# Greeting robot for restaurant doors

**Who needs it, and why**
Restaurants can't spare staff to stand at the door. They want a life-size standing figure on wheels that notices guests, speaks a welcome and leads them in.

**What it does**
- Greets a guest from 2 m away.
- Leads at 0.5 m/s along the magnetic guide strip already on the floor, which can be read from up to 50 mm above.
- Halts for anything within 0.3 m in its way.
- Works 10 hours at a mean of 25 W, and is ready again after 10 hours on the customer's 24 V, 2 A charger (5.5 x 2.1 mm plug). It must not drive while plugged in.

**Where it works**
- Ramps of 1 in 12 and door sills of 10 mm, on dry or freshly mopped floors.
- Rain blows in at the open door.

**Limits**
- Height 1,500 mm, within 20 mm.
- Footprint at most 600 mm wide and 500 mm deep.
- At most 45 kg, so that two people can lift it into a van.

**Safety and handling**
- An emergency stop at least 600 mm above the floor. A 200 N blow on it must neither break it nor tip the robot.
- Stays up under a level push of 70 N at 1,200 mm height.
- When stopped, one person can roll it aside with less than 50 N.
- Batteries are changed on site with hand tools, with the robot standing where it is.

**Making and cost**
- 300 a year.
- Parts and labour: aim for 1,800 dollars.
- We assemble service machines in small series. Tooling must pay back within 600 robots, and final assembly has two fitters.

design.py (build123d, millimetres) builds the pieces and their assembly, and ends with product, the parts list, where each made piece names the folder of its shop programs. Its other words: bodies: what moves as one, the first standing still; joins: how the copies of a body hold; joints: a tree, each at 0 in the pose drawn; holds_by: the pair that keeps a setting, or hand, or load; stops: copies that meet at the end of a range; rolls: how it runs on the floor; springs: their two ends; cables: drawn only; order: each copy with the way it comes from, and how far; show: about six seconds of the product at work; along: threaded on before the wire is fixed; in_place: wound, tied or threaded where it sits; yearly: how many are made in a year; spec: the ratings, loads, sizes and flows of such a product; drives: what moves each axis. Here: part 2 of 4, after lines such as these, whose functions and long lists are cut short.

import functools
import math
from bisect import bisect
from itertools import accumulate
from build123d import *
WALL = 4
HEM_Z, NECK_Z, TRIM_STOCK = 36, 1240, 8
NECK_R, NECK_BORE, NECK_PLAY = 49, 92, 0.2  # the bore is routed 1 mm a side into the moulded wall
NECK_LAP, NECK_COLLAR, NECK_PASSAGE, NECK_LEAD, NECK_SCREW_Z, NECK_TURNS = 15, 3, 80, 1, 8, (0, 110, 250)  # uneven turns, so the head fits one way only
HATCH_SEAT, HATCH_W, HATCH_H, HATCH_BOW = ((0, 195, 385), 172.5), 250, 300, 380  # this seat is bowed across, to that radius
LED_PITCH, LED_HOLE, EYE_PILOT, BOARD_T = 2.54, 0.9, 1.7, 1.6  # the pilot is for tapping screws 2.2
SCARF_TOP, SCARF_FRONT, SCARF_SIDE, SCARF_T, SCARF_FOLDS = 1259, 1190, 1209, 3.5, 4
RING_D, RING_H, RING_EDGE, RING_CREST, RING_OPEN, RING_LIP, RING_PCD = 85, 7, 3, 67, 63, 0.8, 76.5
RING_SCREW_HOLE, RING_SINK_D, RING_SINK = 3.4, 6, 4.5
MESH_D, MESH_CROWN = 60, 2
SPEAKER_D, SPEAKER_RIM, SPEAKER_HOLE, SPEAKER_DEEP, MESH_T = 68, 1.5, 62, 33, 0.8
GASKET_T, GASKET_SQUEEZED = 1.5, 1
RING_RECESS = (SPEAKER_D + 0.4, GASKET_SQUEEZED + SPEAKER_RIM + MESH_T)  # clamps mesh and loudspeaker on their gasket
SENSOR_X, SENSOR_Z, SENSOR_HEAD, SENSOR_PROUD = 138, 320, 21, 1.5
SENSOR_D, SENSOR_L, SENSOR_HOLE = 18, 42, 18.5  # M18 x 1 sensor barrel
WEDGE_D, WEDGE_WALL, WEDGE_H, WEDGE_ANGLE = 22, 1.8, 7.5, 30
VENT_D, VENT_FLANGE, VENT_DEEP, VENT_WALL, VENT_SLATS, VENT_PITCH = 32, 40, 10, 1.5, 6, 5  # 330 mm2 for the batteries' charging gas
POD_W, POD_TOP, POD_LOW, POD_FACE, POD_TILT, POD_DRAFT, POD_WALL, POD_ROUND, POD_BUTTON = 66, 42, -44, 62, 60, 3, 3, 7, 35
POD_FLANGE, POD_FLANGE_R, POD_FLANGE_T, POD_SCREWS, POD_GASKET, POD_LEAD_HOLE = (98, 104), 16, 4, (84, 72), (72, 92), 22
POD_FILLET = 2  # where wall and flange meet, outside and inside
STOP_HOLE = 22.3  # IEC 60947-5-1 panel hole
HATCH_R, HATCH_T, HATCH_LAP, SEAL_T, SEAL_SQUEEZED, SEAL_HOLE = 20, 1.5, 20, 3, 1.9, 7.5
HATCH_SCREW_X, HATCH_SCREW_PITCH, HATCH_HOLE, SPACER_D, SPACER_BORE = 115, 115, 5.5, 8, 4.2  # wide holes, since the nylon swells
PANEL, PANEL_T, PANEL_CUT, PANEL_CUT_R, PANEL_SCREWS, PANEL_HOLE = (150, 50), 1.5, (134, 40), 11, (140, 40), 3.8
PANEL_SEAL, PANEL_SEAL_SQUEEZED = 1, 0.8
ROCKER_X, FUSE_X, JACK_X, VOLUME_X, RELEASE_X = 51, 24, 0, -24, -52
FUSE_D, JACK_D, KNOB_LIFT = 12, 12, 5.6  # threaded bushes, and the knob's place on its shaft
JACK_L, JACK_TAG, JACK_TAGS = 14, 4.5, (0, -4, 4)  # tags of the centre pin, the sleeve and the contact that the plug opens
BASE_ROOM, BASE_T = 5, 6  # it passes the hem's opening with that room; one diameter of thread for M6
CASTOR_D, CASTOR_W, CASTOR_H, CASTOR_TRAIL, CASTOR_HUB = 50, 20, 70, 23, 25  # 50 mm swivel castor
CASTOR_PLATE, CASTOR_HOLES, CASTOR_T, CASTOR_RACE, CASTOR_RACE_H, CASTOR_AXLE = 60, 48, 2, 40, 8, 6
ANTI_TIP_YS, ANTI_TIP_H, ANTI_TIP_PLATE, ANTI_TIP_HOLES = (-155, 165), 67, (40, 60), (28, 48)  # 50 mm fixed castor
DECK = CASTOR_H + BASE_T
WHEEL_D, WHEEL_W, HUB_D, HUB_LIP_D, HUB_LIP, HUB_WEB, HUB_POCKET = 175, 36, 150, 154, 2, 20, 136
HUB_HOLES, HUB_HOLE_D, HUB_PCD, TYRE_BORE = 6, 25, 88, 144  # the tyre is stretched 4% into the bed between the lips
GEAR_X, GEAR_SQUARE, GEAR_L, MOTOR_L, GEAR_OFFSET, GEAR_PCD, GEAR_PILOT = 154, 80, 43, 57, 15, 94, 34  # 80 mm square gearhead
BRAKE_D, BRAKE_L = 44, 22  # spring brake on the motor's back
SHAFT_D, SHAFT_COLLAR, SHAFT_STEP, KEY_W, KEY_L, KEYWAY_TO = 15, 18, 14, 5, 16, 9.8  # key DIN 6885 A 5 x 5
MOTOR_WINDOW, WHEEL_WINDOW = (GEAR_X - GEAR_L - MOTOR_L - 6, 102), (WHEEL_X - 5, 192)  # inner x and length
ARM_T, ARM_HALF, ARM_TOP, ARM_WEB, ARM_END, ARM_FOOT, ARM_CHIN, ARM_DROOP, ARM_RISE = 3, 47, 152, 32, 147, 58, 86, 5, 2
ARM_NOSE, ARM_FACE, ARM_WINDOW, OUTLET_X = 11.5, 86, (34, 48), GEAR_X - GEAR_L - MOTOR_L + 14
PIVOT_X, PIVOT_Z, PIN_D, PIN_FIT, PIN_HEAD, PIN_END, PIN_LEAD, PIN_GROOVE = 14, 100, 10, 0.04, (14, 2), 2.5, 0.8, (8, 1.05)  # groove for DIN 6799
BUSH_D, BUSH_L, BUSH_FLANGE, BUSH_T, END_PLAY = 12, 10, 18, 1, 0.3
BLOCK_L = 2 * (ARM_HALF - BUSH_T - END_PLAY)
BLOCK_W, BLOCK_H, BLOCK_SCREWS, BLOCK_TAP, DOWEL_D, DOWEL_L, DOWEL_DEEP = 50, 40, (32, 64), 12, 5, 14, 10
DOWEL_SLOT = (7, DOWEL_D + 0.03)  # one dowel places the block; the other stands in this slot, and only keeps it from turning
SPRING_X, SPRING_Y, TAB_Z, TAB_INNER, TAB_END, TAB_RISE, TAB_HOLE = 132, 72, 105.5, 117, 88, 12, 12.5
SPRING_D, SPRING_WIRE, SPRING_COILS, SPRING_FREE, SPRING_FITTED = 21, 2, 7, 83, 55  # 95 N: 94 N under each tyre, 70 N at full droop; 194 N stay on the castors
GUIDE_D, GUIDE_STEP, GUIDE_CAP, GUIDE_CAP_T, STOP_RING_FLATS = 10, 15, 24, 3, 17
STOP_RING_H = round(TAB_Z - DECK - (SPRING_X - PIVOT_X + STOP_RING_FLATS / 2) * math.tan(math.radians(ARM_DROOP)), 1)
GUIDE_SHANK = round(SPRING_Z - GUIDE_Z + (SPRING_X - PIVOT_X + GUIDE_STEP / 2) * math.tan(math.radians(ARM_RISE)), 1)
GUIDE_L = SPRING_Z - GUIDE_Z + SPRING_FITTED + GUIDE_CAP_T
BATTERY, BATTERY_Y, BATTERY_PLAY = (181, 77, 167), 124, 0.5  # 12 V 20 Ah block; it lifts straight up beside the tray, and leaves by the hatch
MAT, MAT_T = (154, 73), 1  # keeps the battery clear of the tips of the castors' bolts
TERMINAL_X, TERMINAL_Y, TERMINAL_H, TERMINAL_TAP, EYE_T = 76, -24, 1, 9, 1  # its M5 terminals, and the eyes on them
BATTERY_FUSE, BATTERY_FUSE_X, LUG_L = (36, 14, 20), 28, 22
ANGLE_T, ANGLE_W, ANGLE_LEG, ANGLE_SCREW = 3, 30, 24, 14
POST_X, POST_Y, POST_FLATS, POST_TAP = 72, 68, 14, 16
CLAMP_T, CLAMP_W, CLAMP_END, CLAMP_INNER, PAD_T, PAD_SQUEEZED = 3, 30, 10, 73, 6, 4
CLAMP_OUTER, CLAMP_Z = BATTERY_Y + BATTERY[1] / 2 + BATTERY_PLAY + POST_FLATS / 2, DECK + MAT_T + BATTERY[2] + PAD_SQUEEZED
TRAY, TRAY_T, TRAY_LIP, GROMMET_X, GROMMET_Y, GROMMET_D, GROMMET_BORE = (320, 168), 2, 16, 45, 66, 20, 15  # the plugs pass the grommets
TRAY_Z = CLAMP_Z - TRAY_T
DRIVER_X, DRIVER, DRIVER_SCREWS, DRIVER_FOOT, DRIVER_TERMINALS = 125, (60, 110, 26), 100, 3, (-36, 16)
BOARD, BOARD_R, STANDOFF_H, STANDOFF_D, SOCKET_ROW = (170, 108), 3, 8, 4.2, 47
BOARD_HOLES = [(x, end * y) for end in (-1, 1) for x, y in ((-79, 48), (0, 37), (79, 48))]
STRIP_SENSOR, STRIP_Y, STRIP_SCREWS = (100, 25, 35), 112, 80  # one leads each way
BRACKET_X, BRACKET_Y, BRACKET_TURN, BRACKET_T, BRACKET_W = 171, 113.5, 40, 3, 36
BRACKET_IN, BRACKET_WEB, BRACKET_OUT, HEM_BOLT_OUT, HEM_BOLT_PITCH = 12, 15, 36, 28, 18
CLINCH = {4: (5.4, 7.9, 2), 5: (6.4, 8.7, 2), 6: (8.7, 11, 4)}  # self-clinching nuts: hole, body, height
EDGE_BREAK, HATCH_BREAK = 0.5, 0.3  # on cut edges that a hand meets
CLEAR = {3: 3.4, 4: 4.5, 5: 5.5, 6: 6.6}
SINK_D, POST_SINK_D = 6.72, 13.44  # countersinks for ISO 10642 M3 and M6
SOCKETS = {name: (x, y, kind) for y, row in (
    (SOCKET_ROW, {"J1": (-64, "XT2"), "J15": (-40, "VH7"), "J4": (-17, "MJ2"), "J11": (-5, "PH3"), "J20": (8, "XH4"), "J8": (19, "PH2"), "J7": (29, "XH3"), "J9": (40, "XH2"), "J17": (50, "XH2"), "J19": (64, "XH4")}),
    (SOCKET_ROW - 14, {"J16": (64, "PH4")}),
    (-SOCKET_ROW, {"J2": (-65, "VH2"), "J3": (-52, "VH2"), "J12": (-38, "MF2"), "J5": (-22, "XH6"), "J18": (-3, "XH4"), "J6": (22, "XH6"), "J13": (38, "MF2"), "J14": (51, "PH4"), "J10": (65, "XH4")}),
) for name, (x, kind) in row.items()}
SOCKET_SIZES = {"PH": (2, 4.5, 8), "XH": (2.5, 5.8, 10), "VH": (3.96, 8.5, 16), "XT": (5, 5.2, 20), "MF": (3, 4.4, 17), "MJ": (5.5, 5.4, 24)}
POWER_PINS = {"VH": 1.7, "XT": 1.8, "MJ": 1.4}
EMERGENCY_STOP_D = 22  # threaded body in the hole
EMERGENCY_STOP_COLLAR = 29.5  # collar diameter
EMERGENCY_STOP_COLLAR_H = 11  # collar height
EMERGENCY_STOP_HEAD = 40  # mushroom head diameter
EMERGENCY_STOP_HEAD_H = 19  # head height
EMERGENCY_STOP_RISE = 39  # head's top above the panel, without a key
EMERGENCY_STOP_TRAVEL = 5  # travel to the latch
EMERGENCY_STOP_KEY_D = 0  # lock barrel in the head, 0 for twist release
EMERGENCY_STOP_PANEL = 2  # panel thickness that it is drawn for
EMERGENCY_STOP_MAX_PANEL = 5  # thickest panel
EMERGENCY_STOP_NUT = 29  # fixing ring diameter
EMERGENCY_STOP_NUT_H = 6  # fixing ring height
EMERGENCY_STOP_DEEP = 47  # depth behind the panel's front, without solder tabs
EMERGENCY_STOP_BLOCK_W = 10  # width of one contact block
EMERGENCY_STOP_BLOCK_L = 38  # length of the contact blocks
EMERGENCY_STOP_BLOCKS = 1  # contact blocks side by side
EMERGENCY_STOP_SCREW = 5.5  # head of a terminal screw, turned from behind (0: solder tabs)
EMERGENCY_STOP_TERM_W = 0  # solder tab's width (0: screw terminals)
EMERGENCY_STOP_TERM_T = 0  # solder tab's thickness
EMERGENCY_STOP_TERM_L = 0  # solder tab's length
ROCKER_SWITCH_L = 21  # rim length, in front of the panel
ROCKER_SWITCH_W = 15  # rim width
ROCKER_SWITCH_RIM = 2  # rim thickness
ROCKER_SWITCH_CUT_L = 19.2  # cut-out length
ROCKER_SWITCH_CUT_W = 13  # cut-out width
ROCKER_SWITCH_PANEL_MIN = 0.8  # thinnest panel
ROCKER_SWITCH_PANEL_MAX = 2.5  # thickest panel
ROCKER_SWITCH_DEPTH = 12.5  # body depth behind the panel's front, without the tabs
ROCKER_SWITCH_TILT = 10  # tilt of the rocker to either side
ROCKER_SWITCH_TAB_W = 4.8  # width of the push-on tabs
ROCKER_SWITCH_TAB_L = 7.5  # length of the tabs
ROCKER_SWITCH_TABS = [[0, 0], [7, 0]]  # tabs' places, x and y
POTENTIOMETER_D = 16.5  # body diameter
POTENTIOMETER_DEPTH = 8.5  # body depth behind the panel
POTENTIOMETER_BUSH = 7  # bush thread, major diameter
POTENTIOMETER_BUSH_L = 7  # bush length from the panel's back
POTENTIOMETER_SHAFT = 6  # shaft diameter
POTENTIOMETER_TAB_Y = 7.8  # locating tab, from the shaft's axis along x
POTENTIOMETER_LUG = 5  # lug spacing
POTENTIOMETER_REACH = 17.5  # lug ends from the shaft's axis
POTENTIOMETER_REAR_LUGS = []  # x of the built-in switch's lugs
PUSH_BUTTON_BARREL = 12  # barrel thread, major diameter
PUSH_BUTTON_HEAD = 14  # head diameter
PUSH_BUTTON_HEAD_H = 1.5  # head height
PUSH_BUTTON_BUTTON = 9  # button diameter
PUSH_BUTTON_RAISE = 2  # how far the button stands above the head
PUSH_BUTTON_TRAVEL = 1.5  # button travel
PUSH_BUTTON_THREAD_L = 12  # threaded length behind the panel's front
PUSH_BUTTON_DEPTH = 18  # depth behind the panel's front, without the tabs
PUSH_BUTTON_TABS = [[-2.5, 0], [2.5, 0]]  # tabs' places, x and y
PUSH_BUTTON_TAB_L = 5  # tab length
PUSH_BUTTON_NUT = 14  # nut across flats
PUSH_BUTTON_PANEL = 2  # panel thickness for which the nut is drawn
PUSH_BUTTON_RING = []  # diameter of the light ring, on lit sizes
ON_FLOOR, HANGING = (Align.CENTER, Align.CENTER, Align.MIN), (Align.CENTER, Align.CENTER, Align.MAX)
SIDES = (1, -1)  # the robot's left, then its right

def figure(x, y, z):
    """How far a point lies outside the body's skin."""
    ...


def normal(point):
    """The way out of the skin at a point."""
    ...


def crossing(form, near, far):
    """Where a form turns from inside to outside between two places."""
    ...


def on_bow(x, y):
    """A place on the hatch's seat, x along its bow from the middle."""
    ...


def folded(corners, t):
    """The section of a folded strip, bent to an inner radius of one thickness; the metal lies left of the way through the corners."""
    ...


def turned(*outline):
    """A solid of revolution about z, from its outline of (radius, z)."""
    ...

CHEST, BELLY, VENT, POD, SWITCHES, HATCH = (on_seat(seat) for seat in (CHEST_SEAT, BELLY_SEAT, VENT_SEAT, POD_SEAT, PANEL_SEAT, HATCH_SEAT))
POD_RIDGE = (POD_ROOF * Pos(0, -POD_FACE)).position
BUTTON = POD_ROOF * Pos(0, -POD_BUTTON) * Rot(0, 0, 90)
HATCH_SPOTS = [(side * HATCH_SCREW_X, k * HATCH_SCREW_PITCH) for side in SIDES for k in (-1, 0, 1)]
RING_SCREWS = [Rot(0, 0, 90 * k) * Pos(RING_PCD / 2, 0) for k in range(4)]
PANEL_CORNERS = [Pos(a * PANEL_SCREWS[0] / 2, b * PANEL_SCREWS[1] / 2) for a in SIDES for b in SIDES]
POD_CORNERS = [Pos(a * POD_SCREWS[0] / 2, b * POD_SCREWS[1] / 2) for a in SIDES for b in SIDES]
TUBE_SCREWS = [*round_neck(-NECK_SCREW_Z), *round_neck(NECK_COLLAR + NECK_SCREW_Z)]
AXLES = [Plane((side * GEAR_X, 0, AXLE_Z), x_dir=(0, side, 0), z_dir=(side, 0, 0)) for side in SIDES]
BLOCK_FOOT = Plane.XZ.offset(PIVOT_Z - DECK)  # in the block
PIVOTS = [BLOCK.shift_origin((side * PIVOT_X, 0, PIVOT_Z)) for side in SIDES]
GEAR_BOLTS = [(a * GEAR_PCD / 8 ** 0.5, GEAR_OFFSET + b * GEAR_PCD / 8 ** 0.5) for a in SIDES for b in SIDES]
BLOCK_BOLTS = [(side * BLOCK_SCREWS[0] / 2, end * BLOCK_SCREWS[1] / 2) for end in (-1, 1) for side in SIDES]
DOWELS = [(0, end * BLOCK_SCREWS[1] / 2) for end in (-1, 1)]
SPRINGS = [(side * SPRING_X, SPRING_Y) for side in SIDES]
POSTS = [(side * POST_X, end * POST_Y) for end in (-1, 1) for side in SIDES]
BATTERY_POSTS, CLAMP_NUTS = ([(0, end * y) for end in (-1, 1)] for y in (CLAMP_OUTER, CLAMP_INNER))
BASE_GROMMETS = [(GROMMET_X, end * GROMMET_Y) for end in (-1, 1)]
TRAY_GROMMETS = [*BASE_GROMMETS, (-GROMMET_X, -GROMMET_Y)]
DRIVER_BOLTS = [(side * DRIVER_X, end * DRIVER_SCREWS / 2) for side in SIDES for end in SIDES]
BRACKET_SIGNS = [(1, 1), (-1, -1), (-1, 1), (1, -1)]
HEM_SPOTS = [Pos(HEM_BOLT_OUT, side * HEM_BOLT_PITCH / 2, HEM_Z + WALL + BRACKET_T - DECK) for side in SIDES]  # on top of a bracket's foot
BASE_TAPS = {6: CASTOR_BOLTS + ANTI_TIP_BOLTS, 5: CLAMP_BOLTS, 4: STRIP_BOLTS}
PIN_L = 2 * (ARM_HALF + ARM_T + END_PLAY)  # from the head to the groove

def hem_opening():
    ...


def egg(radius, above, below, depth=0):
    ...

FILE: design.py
def make_neck_tube():
    """Its collar stands on the body and carries the head. Each spigot is bonded watertight and held by three screws, under the scarf"""
    bore, spigot, top = NECK_PASSAGE / 2, (NECK_BORE - NECK_PLAY) / 2, NECK_COLLAR + NECK_LAP
    with BuildPart() as tube:
        add(turned((bore, -NECK_LAP), (spigot - NECK_LEAD, -NECK_LAP), (spigot, NECK_LEAD - NECK_LAP), (spigot, 0), (NECK_R, 0), (NECK_R, NECK_COLLAR), (spigot, NECK_COLLAR),
                   (spigot, top - NECK_LEAD), (spigot - NECK_LEAD, top), (bore, top)))
        with Locations(*TUBE_SCREWS):
            Hole(1.5, NECK_R - bore + 2)
    return tube.part


def make_scarf():
    """Wound round the neck in folds, draped in front, and knotted behind."""
    sections = []
    for turn in range(4, 357, 11):
        dx, dy = math.sin(math.radians(turn)), math.cos(math.radians(turn))
        low = SCARF_SIDE - (SCARF_SIDE - SCARF_FRONT) * max(-dy, 0) ** 2
        inner, outer = [], []
        for k in range(17):
            z = low + (SCARF_TOP - low) * (k / 16) ** 1.3
            radius = crossing(lambda r: figure(r * dx, r * dy, z) - 0.2, 0, 150)
            inner.append(Vector(radius * dx, radius * dy, z))
            fold = 0.3 * math.sin(2 * math.pi * SCARF_FOLDS * k / 17 + 2.5 * dx)
            outer.append(inner[-1] + Vector(dx, dy, normal(inner[-1]).Z).normalized() * SCARF_T * (0.35 + (0.75 + fold) * math.sin(math.pi * k / 16) ** 0.6))
        spline = lambda points: Edge.make_spline(points, parameters=list(range(len(points))))
        sections.append(Wire([spline(inner), Edge.make_line(inner[-1], outer[-1]), spline(outer[::-1]), Edge.make_line(outer[0], inner[0])]))
    with BuildPart() as scarf:
        add(Solid.make_loft(sections))
        with Locations(Plane((0, NECK_R + 10.5, NECK_Z - 4), x_dir=(0, 1, 0), z_dir=(1, 0, 0))):  # knot
            add(egg(10, 17, 17))
        for side in SIDES:  # its two ends
            for k, width in enumerate((10, 22, 30, 26, 5)):
                z, x = NECK_Z - 6 - 22 * k, side * (7 + 6 * k)
                with BuildSketch(Plane((x, NECK_R + 13 + 7.5 * k - 0.3 * k * k, z))):
                    Ellipse(width / 2, 2)
            loft()
    return scarf.part


def make_grille_ring():
    recess, rim = RING_RECESS[0] / 2, RING_RECESS[1]
    with BuildPart() as ring_:
        add(turned((recess, 0), (RING_D / 2, 0), (RING_D / 2, RING_EDGE), (RING_CREST / 2, RING_H), (RING_OPEN / 2 + RING_LIP, RING_H), (RING_OPEN / 2, RING_H - RING_LIP), (RING_OPEN / 2, rim), (recess, rim)))
        with Locations(*(screw * Pos(0, 0, RING_H) for screw in RING_SCREWS)):
            CounterBoreHole(RING_SCREW_HOLE / 2, RING_SINK_D / 2, RING_SINK)
    return ring_.part


def make_speaker_gasket():
    """Foam under a loudspeaker's rim, drawn at its free thickness"""
    with BuildPart() as gasket:
        Cylinder(SPEAKER_D / 2, GASKET_T, align=ON_FLOOR)
        Hole(SPEAKER_HOLE / 2)
    return gasket.part


def make_sensor_wedge():
    """One lies on each side of the wall, so that a skirt sensor's head and nut bear square. The nut clamps both"""
    with BuildPart() as wedge:
        Cylinder(WEDGE_D / 2, 2 * WEDGE_H, align=ON_FLOOR)
        Hole(WEDGE_D / 2 - WEDGE_WALL)
        split(bisect_by=Plane(Location((0, 0, WEDGE_H), (0, -WEDGE_ANGLE, 0))), keep=Keep.BOTTOM)
    return wedge.part


def hatch_opening():
    with BuildSketch() as outline:
        with Locations((0, HATCH.origin.Z)):
            RectangleRounded(HATCH_W - 2 * HATCH_LAP, HATCH_H - 2 * HATCH_LAP, HATCH_R)
    return outline.sketch


def panel_opening():
    with BuildSketch() as outline:
        with Locations((0, SWITCHES.origin.Z)):
            RectangleRounded(*PANEL_CUT, PANEL_CUT_R)
    return outline.sketch


def bowed(lift, t, inward=0):
    """A rolled plate over the hatch's seat."""
    half = HATCH_W / 2 - inward
    with BuildPart() as plate:
        with BuildSketch(Plane(on_bow(-half, 0) * Rot(0, -90, 0))):
            with Locations((lift + t / 2, 0)):
                Rectangle(t, HATCH_H - 2 * inward)
        revolve(axis=Axis((0, 0, -HATCH_BOW), (0, 1, 0)), revolution_arc=math.degrees(2 * half / HATCH_BOW))
        fillet(plate.edges().filter_by(lambda e: abs(e.length - t) < 0.01), HATCH_R)
    return plate.part


def make_hatch():
    """Covers the service opening"""
    with BuildPart() as hatch:
        add(bowed(SEAL_SQUEEZED, HATCH_T))
        chamfer(hatch.faces().sort_by(SortBy.AREA)[-1].edges(), HATCH_BREAK)  # the seal covers the inner edge
        with Locations(*(on_bow(*spot) for spot in HATCH_SPOTS)):
            Cylinder(HATCH_HOLE / 2, 6 * HATCH_T, mode=Mode.SUBTRACT)
    return hatch.part


def make_hatch_seal():
    """Foam under the hatch's edge, drawn at its free thickness"""
    with BuildPart() as seal:
        add(bowed(SEAL_SQUEEZED - SEAL_T, SEAL_T))
        add(bowed(-SEAL_T, 2 * SEAL_T, HATCH_LAP), mode=Mode.SUBTRACT)
        with Locations(*(on_bow(*spot) for spot in HATCH_SPOTS)):
            Cylinder(SEAL_HOLE / 2, 6 * SEAL_T, mode=Mode.SUBTRACT)
    return seal.part


def make_hatch_spacer():
    """Sticks in the seal, stands on an insert, takes the screw's clamping force and sets the seal's squeeze"""
    with BuildPart() as spacer:
        Cylinder(SPACER_D / 2, SEAL_SQUEEZED, align=ON_FLOOR)
        Hole(SPACER_BORE / 2)
    return spacer.part


def pod_form(depth):
    """The pod's wedge, that far under its skin; it runs on below the seat."""
    top, ridge, low = Vector(POD_TOP, 0), Vector(POD_RIDGE.Y, POD_RIDGE.Z), Vector(POD_LOW, 0)
    with BuildPart() as form:
        with BuildSketch(Plane.YZ):
            Polygon(top + (top - ridge) / 2, ridge, low + (low - ridge) / 2, align=None)
            if depth:
                offset(amount=-depth)
        extrude(amount=POD_W, both=True)
        with BuildSketch(Plane.XZ):  # its sides have draft
            Trapezoid(POD_W - 2 * depth + 2 * POD_FACE * math.tan(math.radians(POD_DRAFT)), 2 * POD_FACE, 90 - POD_DRAFT)
        extrude(amount=POD_FLANGE[1], both=True, mode=Mode.INTERSECT)
        fillet(form.edges().filter_by(lambda e: e.center().Z > 0), POD_ROUND - depth)
    return form.part


def make_stop_pod(drilled=True):
    """Carries the stop button, which is fitted and wired in it on the bench; it is screwed on from outside, and roofs the charging socket"""
    with BuildPart() as pod:
        with BuildSketch():
            RectangleRounded(*POD_FLANGE, POD_FLANGE_R)
        extrude(amount=POD_FLANGE_T)
        fillet(pod.edges().group_by(Axis.Z)[-1], 1.5)
        add(pod_form(0))
        add(pod_form(POD_WALL), mode=Mode.SUBTRACT)
        split(bisect_by=Plane.XY)
        with BuildSketch():  # this recess sets the gasket's squeeze
            RectangleRounded(POD_GASKET[0] + 1, POD_GASKET[1] + 1, POD_ROUND + 0.5)
        extrude(amount=GASKET_SQUEEZED, mode=Mode.SUBTRACT)
        fillet([edge for face in pod.faces().filter_by(Axis.Z).sort_by(Axis.Z)[1:] for edge in face.inner_wires()[0].edges()], POD_FILLET)
        if drilled:
            with Locations(BUTTON):
                Cylinder(STOP_HOLE / 2, 3 * POD_WALL, mode=Mode.SUBTRACT)
        with Locations(*POD_CORNERS):
            Hole(PANEL_HOLE / 2)
    return pod.part


def make_pod_gasket():
    """Foam, drawn at its free thickness"""
    rim = (POD_GASKET[0] - POD_W) / 2 + POD_WALL
    with BuildPart() as gasket:
        with BuildSketch():
            RectangleRounded(*POD_GASKET, POD_ROUND)
            RectangleRounded(POD_GASKET[0] - 2 * rim, POD_GASKET[1] - 2 * rim, POD_ROUND - POD_WALL, mode=Mode.SUBTRACT)
        extrude(amount=GASKET_T)
    return gasket.part


def make_panel_seal():
    """Rubber under the switch panel, drawn at its free thickness"""
    with BuildPart() as seal:
        with BuildSketch():
            RectangleRounded(*PANEL, 5)
            RectangleRounded(*PANEL_CUT, PANEL_CUT_R, mode=Mode.SUBTRACT)
            with Locations(*PANEL_CORNERS):
                Circle(PANEL_HOLE / 2, mode=Mode.SUBTRACT)
        extrude(amount=PANEL_SEAL)
    return seal.part


def make_switch_panel():
    with BuildPart() as panel:
        with BuildSketch():
            RectangleRounded(*PANEL, 5)
            with Locations(*PANEL_CORNERS):
                Circle(PANEL_HOLE / 2, mode=Mode.SUBTRACT)
            with Locations((VOLUME_X + POTENTIOMETER_TAB_Y, 0)):  # keeps the potentiometer from turning
                Circle(1.5, mode=Mode.SUBTRACT)
            with Locations((ROCKER_X, 0)):
                Rectangle(ROCKER_SWITCH_CUT_L, ROCKER_SWITCH_CUT_W, mode=Mode.SUBTRACT)
            for x, d in ((FUSE_X, FUSE_D), (JACK_X, JACK_D), (VOLUME_X, POTENTIOMETER_BUSH), (RELEASE_X, PUSH_BUTTON_BARREL)):
                with Locations((x, 0)):
                    Circle(d / 2 + 0.15, mode=Mode.SUBTRACT)
        extrude(amount=PANEL_T)
    return panel.part


def make_shell_bracket():
    """A Z: its foot is bolted to the rim inside the hem, and its head lies on the base plate."""
    foot = HEM_Z + WALL - DECK
    with BuildPart() as bracket:
        with BuildSketch(Plane.XZ):
            add(folded([(-BRACKET_IN, 0), (BRACKET_WEB, 0), (BRACKET_WEB, foot), (BRACKET_OUT, foot)], BRACKET_T))
        extrude(amount=BRACKET_W / 2, both=True)
        ends = bracket.edges().filter_by(Axis.Z).group_by(Axis.X)
        fillet(ends[0] + ends[-1], 4)
        Hole(CLINCH[6][0] / 2, BRACKET_T)
        with Locations(*HEM_SPOTS):
            Hole(CLINCH[5][0] / 2, BRACKET_T)
    return bracket.part


# ================================================================ Chassis
def make_base_plate(finished=True):
    with BuildPart() as plate:
        with BuildSketch() as outline:
            add(hem_opening())
            offset(amount=-BASE_ROOM)
            for inner, length in (MOTOR_WINDOW, WHEEL_WINDOW):  # windows for gearmotors and wheels
                with Locations(*((side * (inner + 100), 0) for side in SIDES)):
                    Rectangle(200, length, mode=Mode.SUBTRACT)
            fillet([v for v in outline.vertices() if min(abs(abs(v.Y) - length / 2) for _, length in (MOTOR_WINDOW, WHEEL_WINDOW)) < 0.01], 4)
            for d, spots in (*BASE_TAPS.items(), (CLEAR[5], BLOCK_BOLTS + SPRINGS), (DOWEL_D, DOWELS), (CLEAR[6], POSTS + BATTERY_POSTS), (GROMMET_D, BASE_GROMMETS),
                             (7, [(a * BRACKET_X, b * BRACKET_Y) for a, b in BRACKET_SIGNS])):
                with Locations(*spots):
                    Circle(d / 2, mode=Mode.SUBTRACT)
        extrude(amount=BASE_T)
        if finished:
            chamfer([edge for face in plate.faces().filter_by(Axis.Z) for edge in face.outer_wire().edges()], EDGE_BREAK)
            with Locations(*(Location((x, y, 0), (180, 0, 0)) for x, y in BATTERY_POSTS)):  # these heads lie above the anti-tip wheels' plates
                CounterSinkHole(CLEAR[6] / 2, POST_SINK_D / 2, BASE_T, 90)
    return plate.part


def make_swing_arm(side=1):
    """A channel over the gearmotor: it carries the gearhead on its folded end, turns on the pivot pin in both cheeks, and takes the spring on a tab."""
    outer, cheek, nose, seat, top = GEAR_X + ARM_T, ARM_HALF + ARM_T, PIVOT_X - ARM_NOSE, TAB_Z, ARM_TOP + ARM_T
    with BuildPart() as arm:
        with BuildSketch(Plane.YZ.offset(nose)):  # cheeks and web
            add(folded([(cheek, ARM_CHIN), (cheek, top), (-cheek, top), (-cheek, ARM_CHIN)], ARM_T))
        extrude(amount=ARM_END - nose)
        with BuildSketch(Plane.XZ):  # folded end
            add(folded([(outer, ARM_FOOT), (outer, top), (ARM_END, top)], ARM_T))
        extrude(amount=ARM_FACE / 2, both=True)
        with BuildSketch(Plane.XZ):  # the cheeks fall away to the pivot
            Polygon((nose, PIVOT_Z + ARM_NOSE), (ARM_WEB - 2 * ARM_T, ARM_TOP - 9), (ARM_WEB, ARM_TOP - 9), (ARM_WEB, top), (nose, top), align=None)
        extrude(amount=cheek, both=True, mode=Mode.SUBTRACT)
        with Locations((TAB_INNER - 2 * ARM_T, ARM_HALF, seat + TAB_RISE)):  # the rear cheek is cut back to the tab
            Box(ARM_END, ARM_T, ARM_TOP, align=(Align.MIN, Align.MIN, Align.MAX), mode=Mode.SUBTRACT)
        with BuildSketch(Plane.YZ.offset(TAB_INNER)):  # spring tab
            add(folded([(ARM_HALF, seat + TAB_RISE), (ARM_HALF, seat), (TAB_END, seat)], ARM_T))
        extrude(amount=ARM_END - TAB_INNER)
        with BuildSketch(Plane.XY.offset(ARM_TOP)):  # window for the motor's cables
            with Locations((OUTLET_X, 0)):
                RectangleRounded(*ARM_WINDOW, 6)
        extrude(amount=ARM_T, mode=Mode.SUBTRACT)
        with Locations(AXLES[0]):
            Cylinder(GEAR_PILOT / 2 + 0.15, 4 * ARM_T, mode=Mode.SUBTRACT)
            with Locations(*GEAR_BOLTS):
                Cylinder(CLEAR[6] / 2, 4 * ARM_T, mode=Mode.SUBTRACT)
        with Locations(PIVOTS[0]):
            Cylinder(PIN_D / 2, 2 * PIN_L, mode=Mode.SUBTRACT)
        with Locations((SPRING_X, SPRING_Y, seat)):
            Cylinder(TAB_HOLE / 2, 2 * ARM_T, mode=Mode.SUBTRACT)
        if side < 0:
            mirror(about=Plane.YZ, mode=Mode.REPLACE)
    return arm.part


def make_pivot_block():
    """Carries both arms, so that their wheels run parallel, and is dowelled to the base plate. About the middle of its bores, which run along z; y is up."""
    with BuildPart() as block:
        with Locations((0, DECK - PIVOT_Z + BLOCK_H / 2)):
            Box(BLOCK_W, BLOCK_H, BLOCK_L)
        with GridLocations(2 * PIVOT_X, 0, 2, 1):
            Hole(BUSH_D / 2)
        chamfer(block.edges().filter_by(GeomType.CIRCLE), 0.5)
        with Locations(BLOCK_FOOT):
            with Locations(*BLOCK_BOLTS):
                Hole(2.5, BLOCK_TAP)
            with Locations(DOWELS[0]):
                Hole(DOWEL_D / 2, DOWEL_DEEP)
        with BuildSketch(BLOCK_FOOT):
            with Locations(DOWELS[1]):
                SlotOverall(*DOWEL_SLOT, rotation=90)
        extrude(amount=-DOWEL_DEEP, mode=Mode.SUBTRACT)
    return block.part


def make_pivot_pin():
    """The head's underside lies on z = 0."""
    r, head, groove, end = (PIN_D - PIN_FIT) / 2, PIN_HEAD[0] / 2, PIN_GROOVE[0] / 2, -PIN_L - PIN_GROOVE[1]
    return turned((0, PIN_HEAD[1]), (head, PIN_HEAD[1]), (head, 0), (r, 0), (r, -PIN_L), (groove, -PIN_L), (groove, end), (r, end), (r, end - PIN_END + PIN_LEAD), (r - PIN_LEAD, end - PIN_END), (0, end - PIN_END))


def make_spring_guide():
    """Its cap seats the spring, and its step stops the arm's rise. A screw from above runs through it and draws it down."""
    bore, shank, step, cap = CLEAR[5] / 2, GUIDE_D / 2, GUIDE_STEP / 2, GUIDE_CAP / 2
    return turned((bore, 0), (shank - 0.5, 0), (shank, 0.5), (shank, GUIDE_SHANK), (step, GUIDE_SHANK), (step, GUIDE_L - GUIDE_CAP_T), (cap, GUIDE_L - GUIDE_CAP_T), (cap, GUIDE_L), (bore, GUIDE_L))


def make_stop_ring():
    """Bolted to the base plate first; it carries the spring guide, and stops the arm's droop."""
    return make_nut(5, STOP_RING_FLATS, STOP_RING_H)


def make_wheel_spring():
    with BuildPart() as spring:
        Cylinder(SPRING_D / 2, SPRING_FITTED, align=ON_FLOOR)
        Hole(SPRING_D / 2 - SPRING_WIRE)
    return spring.part


def make_wheel_hub():
    bore, rim, lip, pocket, edge = SHAFT_D / 2, HUB_D / 2, HUB_LIP_D / 2, HUB_POCKET / 2, EDGE_BREAK
    with BuildPart() as hub:
        add(turned((bore + 0.5, 0), (lip - edge, 0), (lip, edge), (lip, HUB_LIP), (rim, HUB_LIP), (rim, WHEEL_W - HUB_LIP), (lip, WHEEL_W - HUB_LIP), (lip, WHEEL_W - 1), (lip - 1, WHEEL_W),
                   (pocket + edge, WHEEL_W), (pocket, WHEEL_W - edge), (pocket, HUB_WEB), (bore, HUB_WEB), (bore, 0.5)))
        Box(KEYWAY_TO, KEY_W, HUB_WEB, align=(Align.MIN, Align.CENTER, Align.MIN), mode=Mode.SUBTRACT)
        with PolarLocations(HUB_PCD / 2, HUB_HOLES):
            Hole(HUB_HOLE_D / 2)
    return hub.part


def make_battery_clamp():
    """A bar across the battery, from the tray to a post; two wing screws free it. About the battery's middle."""
    inner, outer = CLAMP_INNER - BATTERY_Y, CLAMP_OUTER - BATTERY_Y
    with BuildPart() as clamp:
        with BuildSketch():
            with Locations((0, (inner + outer) / 2)):
                RectangleRounded(CLAMP_W, outer - inner + 2 * CLAMP_END, 5)
            with Locations((0, inner), (0, outer)):
                Circle(CLEAR[6] / 2, mode=Mode.SUBTRACT)
        extrude(amount=CLAMP_T)
    return clamp.part


def make_battery_stop():
    """An angle with its back to the battery's foot."""
    with BuildPart() as stop:
        with BuildSketch(Plane.XZ):
            add(folded([(0, ANGLE_LEG), (0, 0), (ANGLE_LEG, 0)], ANGLE_T))
        extrude(amount=ANGLE_W / 2, both=True)
        fillet(stop.edges().group_by(Axis.X)[-1].filter_by(Axis.Z) + stop.edges().group_by(Axis.Z)[-1].filter_by(Axis.X), 3)
        with Locations((ANGLE_SCREW, 0)):
            Hole(CLEAR[5] / 2, ANGLE_T)
    return stop.part


def make_battery_mat():
    with BuildPart() as mat:
        with BuildSketch():
            RectangleRounded(*MAT, 3)
        extrude(amount=MAT_T)
    return mat.part


def make_battery_pad():
    """Foam under the clamp, drawn at its free thickness."""
    with BuildPart() as pad_:
        with BuildSketch():
            RectangleRounded(CLAMP_W - 2, BATTERY[1] - 8, 3)
        extrude(amount=PAD_T)
    return pad_.part


def hexagon_post(length):
    """A spanner holds it while its screws are tightened."""
    with BuildPart() as post:
        with BuildSketch():
            RegularPolygon(POST_FLATS / 2, 6, major_radius=False)
        extrude(amount=length)
        with Locations(Plane.XY.offset(length), -Plane.XY):
            Hole(3, POST_TAP)
    return post.part


def make_tray_post():
    return hexagon_post(TRAY_Z - DECK)


def make_battery_post():
    return hexagon_post(CLAMP_Z - DECK)

def make_tray():
    edge = TRAY[1] / 2 - TRAY_T
    with BuildPart() as tray:
        with BuildSketch(Plane.YZ):
            add(folded([(-edge, -TRAY_LIP), (-edge, 0), (edge, 0), (edge, -TRAY_LIP)], TRAY_T))
        extrude(amount=TRAY[0] / 2, both=True)
        for d, spots in ((CLEAR[6], POSTS), (CLINCH[4][0], DRIVER_BOLTS), (CLINCH[6][0], CLAMP_NUTS), (STANDOFF_D, BOARD_HOLES), (GROMMET_D, TRAY_GROMMETS)):
            with Locations(*spots):
                Hole(d / 2, TRAY_T)
    return tray.part


def make_controller_board():
    with BuildPart() as board:
        with BuildSketch():
            RectangleRounded(*BOARD, BOARD_R)
            with Locations(*BOARD_HOLES):
                Circle(1.6, mode=Mode.SUBTRACT)
            for x, y, kind in SOCKETS.values():
                if kind[:2] in POWER_PINS:
                    with Locations((x, y)):
                        with GridLocations(SOCKET_SIZES[kind[:2]][0], 0, int(kind[2]), 1):
                            Circle(POWER_PINS[kind[:2]] / 2, mode=Mode.SUBTRACT)
        extrude(amount=BOARD_T)
    return board.part


# ================================================================ Bought units
def make_gearmotor_case():
    """About its output shaft, with the mounting face on z = 0; y is up."""
    with BuildPart() as case:
        with BuildSketch():  # gearhead and motor flange
            with Locations((0, GEAR_OFFSET)):
                RectangleRounded(GEAR_SQUARE, GEAR_SQUARE, 6)
        extrude(amount=-GEAR_L - 10)
        with BuildSketch():  # motor
            with Locations((0, GEAR_OFFSET)):
                RectangleRounded(GEAR_SQUARE - 2, GEAR_SQUARE - 2, 22)
        extrude(amount=-GEAR_L - MOTOR_L)
        chamfer(case.edges().group_by(Axis.Z)[0], 3)
        with Locations((0, GEAR_OFFSET, -GEAR_L - MOTOR_L)):  # brake
            Cylinder(BRAKE_D / 2, BRAKE_L, align=HANGING)
        with Locations(Plane((0, GEAR_OFFSET + GEAR_SQUARE / 2 - 1, OUTLET_X - GEAR_X), x_dir=(1, 0, 0), z_dir=(0, 1, 0))):  # cable outlet
            Box(26, 14, 5, align=ON_FLOOR)
        Cylinder(GEAR_PILOT / 2, ARM_T, align=ON_FLOOR)
        Hole(SHAFT_COLLAR / 2 + 0.03, 30)
        with Locations(*GEAR_BOLTS):
            Hole(3, 14)
    return case.part


def make_gearmotor_shaft():
    end = SHAFT_STEP + HUB_WEB - 1
    with BuildPart() as shaft:
        add(turned((0, -29.9), (SHAFT_COLLAR / 2, -29.9), (SHAFT_COLLAR / 2, SHAFT_STEP), (SHAFT_D / 2 - 0.01, SHAFT_STEP), (SHAFT_D / 2 - 0.01, end - 0.6), (SHAFT_D / 2 - 0.6, end), (0, end)))
        with BuildSketch(Plane((SHAFT_D / 2 - 3, 0, (SHAFT_STEP + end) / 2), x_dir=(0, 0, 1), z_dir=(1, 0, 0))):
            SlotOverall(KEY_L, KEY_W)
        extrude(amount=KEY_W, mode=Mode.SUBTRACT)
        with Locations((0, 0, end)):
            Hole(3, 14)
    return shaft.part


def make_key():
    with BuildPart() as key:
        with BuildSketch():
            SlotOverall(KEY_L, KEY_W)
        extrude(amount=KEY_W)
    return key.part


def make_tyre():
    """Drawn with its free bore and its fitted tread."""
    with BuildPart() as tyre:
        Cylinder(WHEEL_D / 2, WHEEL_W - 2 * HUB_LIP, align=ON_FLOOR)
        fillet(tyre.edges().filter_by(GeomType.CIRCLE), 6)
        Hole(TYRE_BORE / 2)
    return tyre.part


def make_castor_plate():
    crown = CASTOR_T + CASTOR_RACE_H + CASTOR_T
    with BuildPart() as plate:
        with BuildSketch():
            RectangleRounded(CASTOR_PLATE, CASTOR_PLATE, 5)
            with GridLocations(CASTOR_HOLES, CASTOR_HOLES, 2, 2):
                Circle(3.1, mode=Mode.SUBTRACT)
        extrude(amount=-CASTOR_T)
        race = -CASTOR_T - 0.45 * CASTOR_RACE_H  # upper ball race, and the king pin riveted under the fork
        add(turned((0, -CASTOR_T), (0.36 * CASTOR_RACE, -CASTOR_T), (0.46 * CASTOR_RACE, race), (4, race), (4, -crown - 0.2), (5.8, -crown - 0.2), (3.6, -crown - 2), (0, -crown - 2)))
    return plate.part


def make_castor_fork():
    """The wheel trails at -x."""
    top, axle = -CASTOR_T - CASTOR_RACE_H, CASTOR_D / 2 - CASTOR_H
    with BuildPart() as fork:
        with BuildSketch(Plane.YZ):  # crown and legs
            add(folded([(-CASTOR_HUB / 2, -CASTOR_H), (-CASTOR_HUB / 2, top - CASTOR_T), (CASTOR_HUB / 2, top - CASTOR_T), (CASTOR_HUB / 2, -CASTOR_H)], CASTOR_T))
        extrude(amount=CASTOR_D, both=True)
        with BuildSketch(Plane.XZ):
            with Locations((-CASTOR_TRAIL, axle)):
                Circle(1.3 * CASTOR_AXLE)
            with Locations((0, top - CASTOR_RACE_H / 2)):
                Rectangle(CASTOR_RACE, CASTOR_RACE_H)
            make_hull()
        extrude(amount=CASTOR_D, both=True, mode=Mode.INTERSECT)
        with Locations((0, 0, top)):  # lower ball race
            Cone(CASTOR_RACE / 2, 0.46 * CASTOR_RACE, 0.5 * CASTOR_RACE_H, align=ON_FLOOR)
            Cylinder(4.1, 3 * CASTOR_RACE_H, mode=Mode.SUBTRACT)
        for side in SIDES:  # axle bolt with head and nut
            with BuildSketch(Plane((-CASTOR_TRAIL, side * (CASTOR_HUB / 2 + CASTOR_T), axle), x_dir=(1, 0, 0), z_dir=(0, side, 0))):
                RegularPolygon(0.8 * CASTOR_AXLE, 6, major_radius=False)
            extrude(amount=0.65 * CASTOR_AXLE)
        with Locations((-CASTOR_TRAIL, 0, axle)):
            Cylinder(CASTOR_AXLE / 2, CASTOR_HUB + 2 * CASTOR_T + 1.6 * CASTOR_AXLE, rotation=(90, 0, 0))
    return fork.part


def make_anti_tip_fork():
    """A fixed castor's bracket; its wheel rolls along x."""
    axle = CASTOR_D / 2 - ANTI_TIP_H
    with BuildPart() as fork:
        with BuildSketch():
            RectangleRounded(*ANTI_TIP_PLATE, 5)
            with GridLocations(*ANTI_TIP_HOLES, 2, 2):
                Circle(CLEAR[6] / 2, mode=Mode.SUBTRACT)
        extrude(amount=-CASTOR_T)
        for side in SIDES:
            with BuildSketch(Plane.XZ.offset(side * CASTOR_HUB / 2)):  # leg
                with Locations((0, -CASTOR_T / 2)):
                    Rectangle(ANTI_TIP_PLATE[0] - 4, CASTOR_T)
                with Locations((0, axle)):
                    Circle(1.3 * CASTOR_AXLE)
                make_hull()
            extrude(amount=side * CASTOR_T)
        with Locations((0, 0, axle)):  # riveted axle
            Cylinder(CASTOR_AXLE / 2, CASTOR_HUB + 4 * CASTOR_T, rotation=(90, 0, 0))
    return fork.part


def make_castor_wheel(trail=CASTOR_TRAIL, high=CASTOR_H):
    with BuildPart() as wheel:
        with Locations(Location((-trail, 0, CASTOR_D / 2 - high), (90, 0, 0))):
            Cylinder(CASTOR_D / 2, CASTOR_W)
            fillet(wheel.edges().filter_by(GeomType.CIRCLE), 3)
            with Locations((0, 0, CASTOR_W / 2), (0, 0, -CASTOR_W / 2)):
                Cylinder(0.33 * CASTOR_D, 0.6 * CASTOR_W, mode=Mode.SUBTRACT)
            Cylinder(7.4, CASTOR_HUB - 0.4)
            Hole(CASTOR_AXLE / 2 + 0.1)
    return wheel.part


def make_battery():
    with BuildPart() as battery:
        Box(*BATTERY, align=ON_FLOOR)
        fillet(battery.edges().filter_by(Axis.Z), 4)
        with Locations(*((side * TERMINAL_X, TERMINAL_Y, BATTERY[2] + TERMINAL_H) for side in SIDES)):
            Cylinder(6, TERMINAL_H, align=HANGING)
            Hole(2.5, TERMINAL_TAP)
    return battery.part


def terminal_eye(length):
    """A flat eye for M5, with its tongue along x."""
    with BuildPart() as eye:
        with BuildSketch():
            Circle(5)
            Rectangle(length, 5, align=(Align.MIN, Align.CENTER))
            Circle(2.65, mode=Mode.SUBTRACT)
        extrude(amount=EYE_T)
    return eye.part


def make_battery_fuse():
    """Bolts straight onto a plus terminal; its lead leaves beside the fuse's lid."""
    with BuildPart() as holder:
        with Locations((BATTERY_FUSE_X, 0)):
            Box(*BATTERY_FUSE, align=ON_FLOOR)
        fillet(holder.edges().filter_by(Axis.Z), 3)
        add(terminal_eye(BATTERY_FUSE_X))
    return holder.part


def make_battery_lug():
    with BuildPart() as lug:
        add(terminal_eye(LUG_L - 2))
        with Locations((LUG_L, 0, 3)):
            Cylinder(2.9, LUG_L - 10, rotation=(0, 90, 0), align=HANGING)
    return lug.part


def make_terminal_cap():
    """Pushed over a terminal screw's head; drawn with its free bore."""
    return turned((4.1, 0), (8, 0), (8, 5), (6, 7), (0, 7), (0, 5.2), (4.1, 5.2))


def make_wing_screw():
    """DIN 316, M6 x 16."""
    with BuildPart() as screw:
        add(turned((0, -16), (2.4, -16), (3, -15.4), (3, 0), (6.5, 0), (5.5, 8), (0, 8)))
        for side in SIDES:
            with BuildSketch(Plane.XZ):
                with Locations((side * 11, 11.5)):
                    Circle(5.5)
                with Locations((side * 2.75, 4.4)):
                    Rectangle(2.75, 5.6)
                make_hull()
            extrude(amount=1.5, both=True)
    return screw.part


def make_vent():
    """A round louvre whose slats overlap and shed water outward."""
    bore = VENT_D / 2 - VENT_WALL
    with BuildPart() as vent:
        with GridLocations(0, VENT_PITCH, 1, VENT_SLATS):
            with Locations((0, 0, -2)):
                Box(VENT_D, 1, 10, rotation=(45, 0, 0))
        Cylinder(bore + 0.5, VENT_DEEP + 4, mode=Mode.INTERSECT)
        add(turned((bore, 2), (bore, -VENT_DEEP), (VENT_D / 2 - 0.6, -VENT_DEEP), (VENT_D / 2 - 0.1, 1 - VENT_DEEP), (VENT_D / 2 - 0.1, 0), (VENT_FLANGE / 2, 0), (VENT_FLANGE / 2, 1), (VENT_FLANGE / 2 - 2, 2)))
    return vent.part


def make_motor_driver():
    with BuildPart() as driver:
        Box(*DRIVER[:2], DRIVER_FOOT, align=ON_FLOOR)
        with Locations((0, 8)):
            Box(DRIVER[0], 70, DRIVER[2], align=ON_FLOOR)
        with Locations((0, 8, DRIVER[2])):  # cooling fins
            with GridLocations(7, 0, 8, 1):
                Box(4, 70, 7, align=HANGING, mode=Mode.SUBTRACT)
        with Locations((0, DRIVER_TERMINALS[0])):  # plug-in terminals
            Box(DRIVER[0] - 6, 12, DRIVER_TERMINALS[1], align=ON_FLOOR)
        with GridLocations(0, DRIVER_SCREWS, 1, 2):
            Hole(CLEAR[4] / 2)
    return driver.part


def make_strip_sensor():
    with BuildPart() as sensor:
        Box(*STRIP_SENSOR, align=HANGING)
        fillet(sensor.edges().filter_by(Axis.Z), 3)
        with GridLocations(STRIP_SCREWS, 0, 2, 1):
            Hole(CLEAR[4] / 2)
    return sensor.part


def make_speaker():
    """Its rim lies on z = 0, the magnet behind."""
    rim, basket = SPEAKER_D / 2, SPEAKER_HOLE / 2 - 0.5
    return turned((0, -6), (8, -9), (basket - 3, 0), (basket - 1, SPEAKER_RIM), (rim, SPEAKER_RIM), (rim, 0), (basket, 0), (basket, -4), (19, -17), (22.5, -17), (22.5, -SPEAKER_DEEP + 3), (19, -SPEAKER_DEEP), (0, -SPEAKER_DEEP))


def make_grille_mesh():
    """A pressed cap of fine woven wire, drawn without its holes"""
    rim, side, high = SPEAKER_D / 2, MESH_D / 2, RING_H - GASKET_SQUEEZED - SPEAKER_RIM - 0.5
    with BuildPart() as mesh:
        with BuildSketch(Plane.XZ):
            with BuildLine():
                outer = TangentArc((0, high + MESH_CROWN), (side, high), tangent=(1, 0))
                inner = TangentArc((0, high + MESH_CROWN - MESH_T), (side - MESH_T, high - MESH_T), tangent=(1, 0))
                Polyline(outer @ 1, (side, MESH_T), (rim, MESH_T), (rim, 0), (side - MESH_T, 0), inner @ 1)
                Line(inner @ 0, outer @ 0)
            make_face()
        revolve(axis=Axis.Z)
    return mesh.part


def make_skirt_sensor():
    head = SENSOR_HEAD / 2
    return turned((0, SENSOR_PROUD - 0.6), (head - 3, SENSOR_PROUD - 0.6), (head - 2.5, SENSOR_PROUD), (head - 1, SENSOR_PROUD), (head, SENSOR_PROUD - 1), (head, 0), (SENSOR_D / 2, 0), (SENSOR_D / 2, -SENSOR_L + 1), (SENSOR_D / 2 - 1, -SENSOR_L), (0, -SENSOR_L))


def make_emergency_stop_body():
    with BuildPart() as body:
        Cylinder(EMERGENCY_STOP_COLLAR / 2, EMERGENCY_STOP_COLLAR_H, align=(Align.CENTER, Align.CENTER, Align.MIN))
        fillet(body.edges().group_by(Axis.Z)[-1], 1.2)
        Cylinder(EMERGENCY_STOP_D / 2, EMERGENCY_STOP_MAX_PANEL + EMERGENCY_STOP_NUT_H + 2, rotation=(180, 0, 0), align=(Align.CENTER, Align.CENTER, Align.MIN))
        with Locations((0, 0, EMERGENCY_STOP_COLLAR_H)):
            Cylinder(0.41 * EMERGENCY_STOP_D + 0.15, 2 * EMERGENCY_STOP_TRAVEL + 2, mode=Mode.SUBTRACT)  # the head's stem slides here
    return body.part


def make_emergency_stop_head():
    with BuildPart() as head:
        with Locations((0, 0, EMERGENCY_STOP_RISE - EMERGENCY_STOP_HEAD_H / 2)):
            Cylinder(EMERGENCY_STOP_HEAD / 2, EMERGENCY_STOP_HEAD_H)
        fillet(head.edges().group_by(Axis.Z)[-1], 0.5 * EMERGENCY_STOP_HEAD_H)
        fillet(head.edges().group_by(Axis.Z)[0], 1.5)
        with Locations((0, 0, EMERGENCY_STOP_COLLAR_H - 0.8)):
            Cylinder(0.41 * EMERGENCY_STOP_D, EMERGENCY_STOP_RISE - EMERGENCY_STOP_COLLAR_H - 2, align=(Align.CENTER, Align.CENTER, Align.MIN))
        if EMERGENCY_STOP_KEY_D:
            with Locations((0, 0, EMERGENCY_STOP_RISE - 1)):
                Cylinder(EMERGENCY_STOP_KEY_D / 2, 5, align=(Align.CENTER, Align.CENTER, Align.MIN))
            with Locations((0, 0, EMERGENCY_STOP_RISE + 4)):
                Box(2, 0.55 * EMERGENCY_STOP_KEY_D, 6, mode=Mode.SUBTRACT)  # keyway
        else:
            with BuildSketch(Plane.XY.offset(EMERGENCY_STOP_RISE)):  # arrows that show the way to turn
                for a in (0, 120, 240):
                    SlotArc(CenterArc((0, 0), 0.19 * EMERGENCY_STOP_HEAD, a, 60), 0.035 * EMERGENCY_STOP_HEAD)
                    with Locations(Location((0.19 * EMERGENCY_STOP_HEAD * math.cos(math.radians(a)), 0.19 * EMERGENCY_STOP_HEAD * math.sin(math.radians(a)), 0), (0, 0, a + 30))):
                        RegularPolygon(0.07 * EMERGENCY_STOP_HEAD, 3)
            extrude(amount=-0.7, mode=Mode.SUBTRACT)
    return head.part


def make_emergency_stop_nut():
    with BuildPart() as nut:
        with Locations((0, 0, -EMERGENCY_STOP_PANEL - EMERGENCY_STOP_NUT_H / 2)):
            Cylinder(EMERGENCY_STOP_NUT / 2, EMERGENCY_STOP_NUT_H)
            with PolarLocations(EMERGENCY_STOP_NUT / 2, 12):
                Cylinder(0.05 * EMERGENCY_STOP_NUT, EMERGENCY_STOP_NUT_H, mode=Mode.SUBTRACT)
            Cylinder(EMERGENCY_STOP_D / 2, EMERGENCY_STOP_NUT_H, mode=Mode.SUBTRACT)
    return nut.part


def make_emergency_stop_contacts():
    top = -EMERGENCY_STOP_MAX_PANEL - EMERGENCY_STOP_NUT_H - 2
    with BuildPart() as contacts:
        with Locations((0, 0, top - 3)):
            Box(EMERGENCY_STOP_COLLAR, EMERGENCY_STOP_COLLAR, 6)  # coupling on the body's end
        fillet(contacts.edges().filter_by(Axis.Z), 2)
        with Locations((0, 0, (top - 6 - EMERGENCY_STOP_DEEP) / 2)):
            with GridLocations(EMERGENCY_STOP_BLOCK_W, 0, EMERGENCY_STOP_BLOCKS, 1):
                Box(EMERGENCY_STOP_BLOCK_W - 0.3, EMERGENCY_STOP_BLOCK_L, EMERGENCY_STOP_DEEP + top - 6)
        if EMERGENCY_STOP_SCREW:
            with GridLocations(EMERGENCY_STOP_BLOCK_W, EMERGENCY_STOP_BLOCK_L, EMERGENCY_STOP_BLOCKS, 2):
                with Locations((0, 0, 8 - EMERGENCY_STOP_DEEP)):
                    Box(4.5, 12, 4.5, mode=Mode.SUBTRACT)  # the wire goes in at the block's end
            with GridLocations(EMERGENCY_STOP_BLOCK_W, EMERGENCY_STOP_BLOCK_L - 10, EMERGENCY_STOP_BLOCKS, 2):
                with Locations((0, 0, -EMERGENCY_STOP_DEEP)):
                    Cylinder(EMERGENCY_STOP_SCREW / 2 + 0.5, 6, mode=Mode.SUBTRACT)
                with Locations((0, 0, 2.2 - EMERGENCY_STOP_DEEP)):
                    Cylinder(EMERGENCY_STOP_SCREW / 2, 2.4)  # terminal screw, sunk
                with Locations((0, 0, 1 - EMERGENCY_STOP_DEEP)):
                    Box(EMERGENCY_STOP_SCREW, 1, 1.6, mode=Mode.SUBTRACT)
        else:
            with Locations((0, 0, -EMERGENCY_STOP_DEEP - EMERGENCY_STOP_TERM_L / 2)):
                with GridLocations(EMERGENCY_STOP_BLOCK_W, EMERGENCY_STOP_BLOCK_L - 1.6 * EMERGENCY_STOP_TERM_W, EMERGENCY_STOP_BLOCKS, 2):
                    Box(EMERGENCY_STOP_TERM_W, EMERGENCY_STOP_TERM_T, EMERGENCY_STOP_TERM_L)
    return contacts.part


def make_rocker_switch_housing():
    with BuildPart() as housing:
        with Locations((0, 0, ROCKER_SWITCH_RIM / 2)):
            Box(ROCKER_SWITCH_L, ROCKER_SWITCH_W, ROCKER_SWITCH_RIM)
        fillet(housing.edges().filter_by(Axis.Z), 1)
        chamfer(housing.faces().sort_by(Axis.Z)[-1].edges(), 0.5)
        with Locations((0, 0, -ROCKER_SWITCH_DEPTH / 2)):
            Box(ROCKER_SWITCH_CUT_L - 0.3, ROCKER_SWITCH_CUT_W - 0.3, ROCKER_SWITCH_DEPTH)
        with BuildSketch(Plane.XZ):  # snap wedges at both ends; their slopes take every panel thickness
            end = ROCKER_SWITCH_CUT_L / 2 - 0.2
            Polygon((end, -ROCKER_SWITCH_PANEL_MIN), (end + 0.75, -ROCKER_SWITCH_PANEL_MAX - 0.4), (end, -ROCKER_SWITCH_DEPTH * 0.65), align=None)
            mirror(about=Plane.YZ)
        extrude(amount=ROCKER_SWITCH_CUT_W * 0.22, both=True)
        with Locations((0, 0, -2.5 - ROCKER_SWITCH_L / 10)):  # well for the rocker
            Box(ROCKER_SWITCH_CUT_L - 2.3, ROCKER_SWITCH_CUT_W - 1.7, ROCKER_SWITCH_L, align=(Align.CENTER, Align.CENTER, Align.MIN), mode=Mode.SUBTRACT)
        with Locations(Location((0, 0, ROCKER_SWITCH_RIM / 2), (90, 0, 0))):
            Cylinder(0.65, ROCKER_SWITCH_CUT_W - 0.8, mode=Mode.SUBTRACT)  # the rocker's pivots snap in here
        with Locations(*[(x, y, -ROCKER_SWITCH_DEPTH - ROCKER_SWITCH_TAB_L / 2) for x, y in ROCKER_SWITCH_TABS]):
            Box(0.8, ROCKER_SWITCH_TAB_W, ROCKER_SWITCH_TAB_L)
        with Locations(*[Location((x, y, -ROCKER_SWITCH_DEPTH - ROCKER_SWITCH_TAB_L * 0.6), (0, 90, 0)) for x, y in ROCKER_SWITCH_TABS]):
            Cylinder(ROCKER_SWITCH_TAB_W / 7, 2, mode=Mode.SUBTRACT)
    return housing.part


def make_rocker_switch_rocker():
    r, slope = ROCKER_SWITCH_CUT_L / 2 - 1.3, math.tan(math.radians(ROCKER_SWITCH_TILT))
    top = ROCKER_SWITCH_RIM / 2 + 0.3  # height of the V's bottom above the pivot
    with BuildPart() as level:
        with BuildSketch(Plane.XZ):
            Circle(r)
            Polygon((0, top), (r, top + r * slope), (r, -2), (-r, -2), (-r, top + r * slope), align=None, mode=Mode.INTERSECT)
        extrude(amount=ROCKER_SWITCH_CUT_W / 2 - 1, both=True)
        with Locations(Location((0, 0, 0), (90, 0, 0))):
            Cylinder(0.6, ROCKER_SWITCH_CUT_W - 0.9)
        with BuildSketch(Plane(Location((0.55 * r, 0, top + 0.55 * r * slope), (0, -ROCKER_SWITCH_TILT, 0)))):
            Rectangle(r * 0.4, 0.6)  # I: on
        extrude(amount=-0.2, mode=Mode.SUBTRACT)
        with BuildSketch(Plane(Location((-0.55 * r, 0, top + 0.55 * r * slope), (0, ROCKER_SWITCH_TILT, 0)))):
            Circle(r * 0.2)  # O: off
            Circle(r * 0.2 - 0.5, mode=Mode.SUBTRACT)
        extrude(amount=-0.2, mode=Mode.SUBTRACT)
    with BuildPart() as rocker:  # drawn off, its O end pressed
        with Locations(Location((0, 0, ROCKER_SWITCH_RIM / 2), (0, -ROCKER_SWITCH_TILT, 0))):
            add(level.part)
    return rocker.part


def make_push_button_body():
    with BuildPart() as body:
        with Locations((0, 0, PUSH_BUTTON_HEAD_H / 2)):
            Cylinder(PUSH_BUTTON_HEAD / 2, PUSH_BUTTON_HEAD_H)
        chamfer(body.edges().sort_by(Axis.Z)[-1], 0.8)
        with Locations((0, 0, -PUSH_BUTTON_THREAD_L / 2)):
            Cylinder(PUSH_BUTTON_BARREL / 2, PUSH_BUTTON_THREAD_L)
        with Locations((0, 0, -PUSH_BUTTON_DEPTH / 2)):
            Cylinder(PUSH_BUTTON_BARREL / 2 - 1, PUSH_BUTTON_DEPTH)  # plastic switch block
        with Locations(*[(x, y, -PUSH_BUTTON_DEPTH - PUSH_BUTTON_TAB_L / 2) for x, y in PUSH_BUTTON_TABS]):
            Box(0.5, 2.2 if PUSH_BUTTON_BARREL < 14 else 2.8, PUSH_BUTTON_TAB_L)
        with Locations(*[Location((x, y, -PUSH_BUTTON_DEPTH - PUSH_BUTTON_TAB_L + 2), (0, 90, 0)) for x, y in PUSH_BUTTON_TABS]):
            Cylinder(0.6, 1, mode=Mode.SUBTRACT)
        for ring in PUSH_BUTTON_RING:  # light ring round the button
            with Locations((0, 0, PUSH_BUTTON_HEAD_H)):
                Cylinder(ring / 2, 0.5, mode=Mode.SUBTRACT)
        with Locations((0, 0, PUSH_BUTTON_HEAD_H - 2.6 - PUSH_BUTTON_TRAVEL)):
            Cylinder(PUSH_BUTTON_BUTTON / 2 + 0.1, 9, align=(Align.CENTER, Align.CENTER, Align.MIN), mode=Mode.SUBTRACT)
    return body.part


def make_push_button_button():
    with BuildPart() as button:
        with Locations((0, 0, PUSH_BUTTON_HEAD_H - 2.5)):
            Cylinder(PUSH_BUTTON_BUTTON / 2, 2.5 + PUSH_BUTTON_RAISE, align=(Align.CENTER, Align.CENTER, Align.MIN))
        fillet(button.edges().sort_by(Axis.Z)[-1], 0.25)
    return button.part


def make_push_button_nut():
    with BuildPart() as nut:
        with BuildSketch(Plane.XY.offset(-PUSH_BUTTON_PANEL)):
            RegularPolygon(PUSH_BUTTON_NUT / 2, 6, major_radius=False)
            Circle(PUSH_BUTTON_BARREL / 2 + 0.04, mode=Mode.SUBTRACT)
        extrude(amount=-3)
    return nut.part


def make_fuse_holder():
    return turned((0, 9), (5.5, 9), (6, 3), (7.5, 3), (7.5, 0), (FUSE_D / 2, 0), (FUSE_D / 2, -10), (5, -10), (5, -26), (2, -26), (2, -32), (0, -32))


def make_charge_socket():
    with BuildPart() as socket:
        add(turned((0, 1), (1.2, 1), (1.2, -8), (3.15, -8), (3.15, 2), (6.4, 2), (6.9, 1.5), (6.9, 0), (JACK_D / 2, 0), (JACK_D / 2, -JACK_L), (0, -JACK_L)))
        with Locations(*((0, y, -JACK_L) for y in JACK_TAGS)):
            Box(2.2, 0.4, JACK_TAG, align=HANGING)
    return socket.part


def make_potentiometer_body():
    with BuildPart() as body:
        with Locations((0, 0, -POTENTIOMETER_DEPTH / 2)):
            Cylinder(POTENTIOMETER_D / 2, POTENTIOMETER_DEPTH)
        fillet(body.edges().sort_by(Axis.Z)[0], 0.8)
        with Locations((0, -POTENTIOMETER_REACH / 2 + 2.5, -2.6)):  # the track's board, with the lugs riveted on
            Box(3 * POTENTIOMETER_LUG - 1, POTENTIOMETER_REACH - 5, 1.4)
        with Locations(*[(x, -POTENTIOMETER_REACH / 2, -3.55) for x in (-POTENTIOMETER_LUG, 0, POTENTIOMETER_LUG)]):
            Box(2.2, POTENTIOMETER_REACH, 0.5)
        with Locations(*[(x, 1 - POTENTIOMETER_REACH, -3.55) for x in (-POTENTIOMETER_LUG, 0, POTENTIOMETER_LUG)]):
            Cylinder(0.6, 1, mode=Mode.SUBTRACT)
        for x in POTENTIOMETER_REAR_LUGS:  # lugs of the built-in switch
            with Locations((x, 0, -POTENTIOMETER_DEPTH - 2.5)):
                Box(2.2, 0.5, 5)
        with Locations((0, 0, POTENTIOMETER_BUSH_L / 2)):
            Cylinder(POTENTIOMETER_BUSH / 2, POTENTIOMETER_BUSH_L)
        chamfer(body.edges().sort_by(Axis.Z)[-1], 0.3)
        with Locations((POTENTIOMETER_TAB_Y, 0, 0.5)):
            Box(0.9, 2.4, 2)  # bent from the front plate
        with Locations((0, 0, -1.5)):
            Cylinder(POTENTIOMETER_SHAFT / 2 + 0.06, POTENTIOMETER_BUSH_L + 2, align=(Align.CENTER, Align.CENTER, Align.MIN), mode=Mode.SUBTRACT)
    return body.part
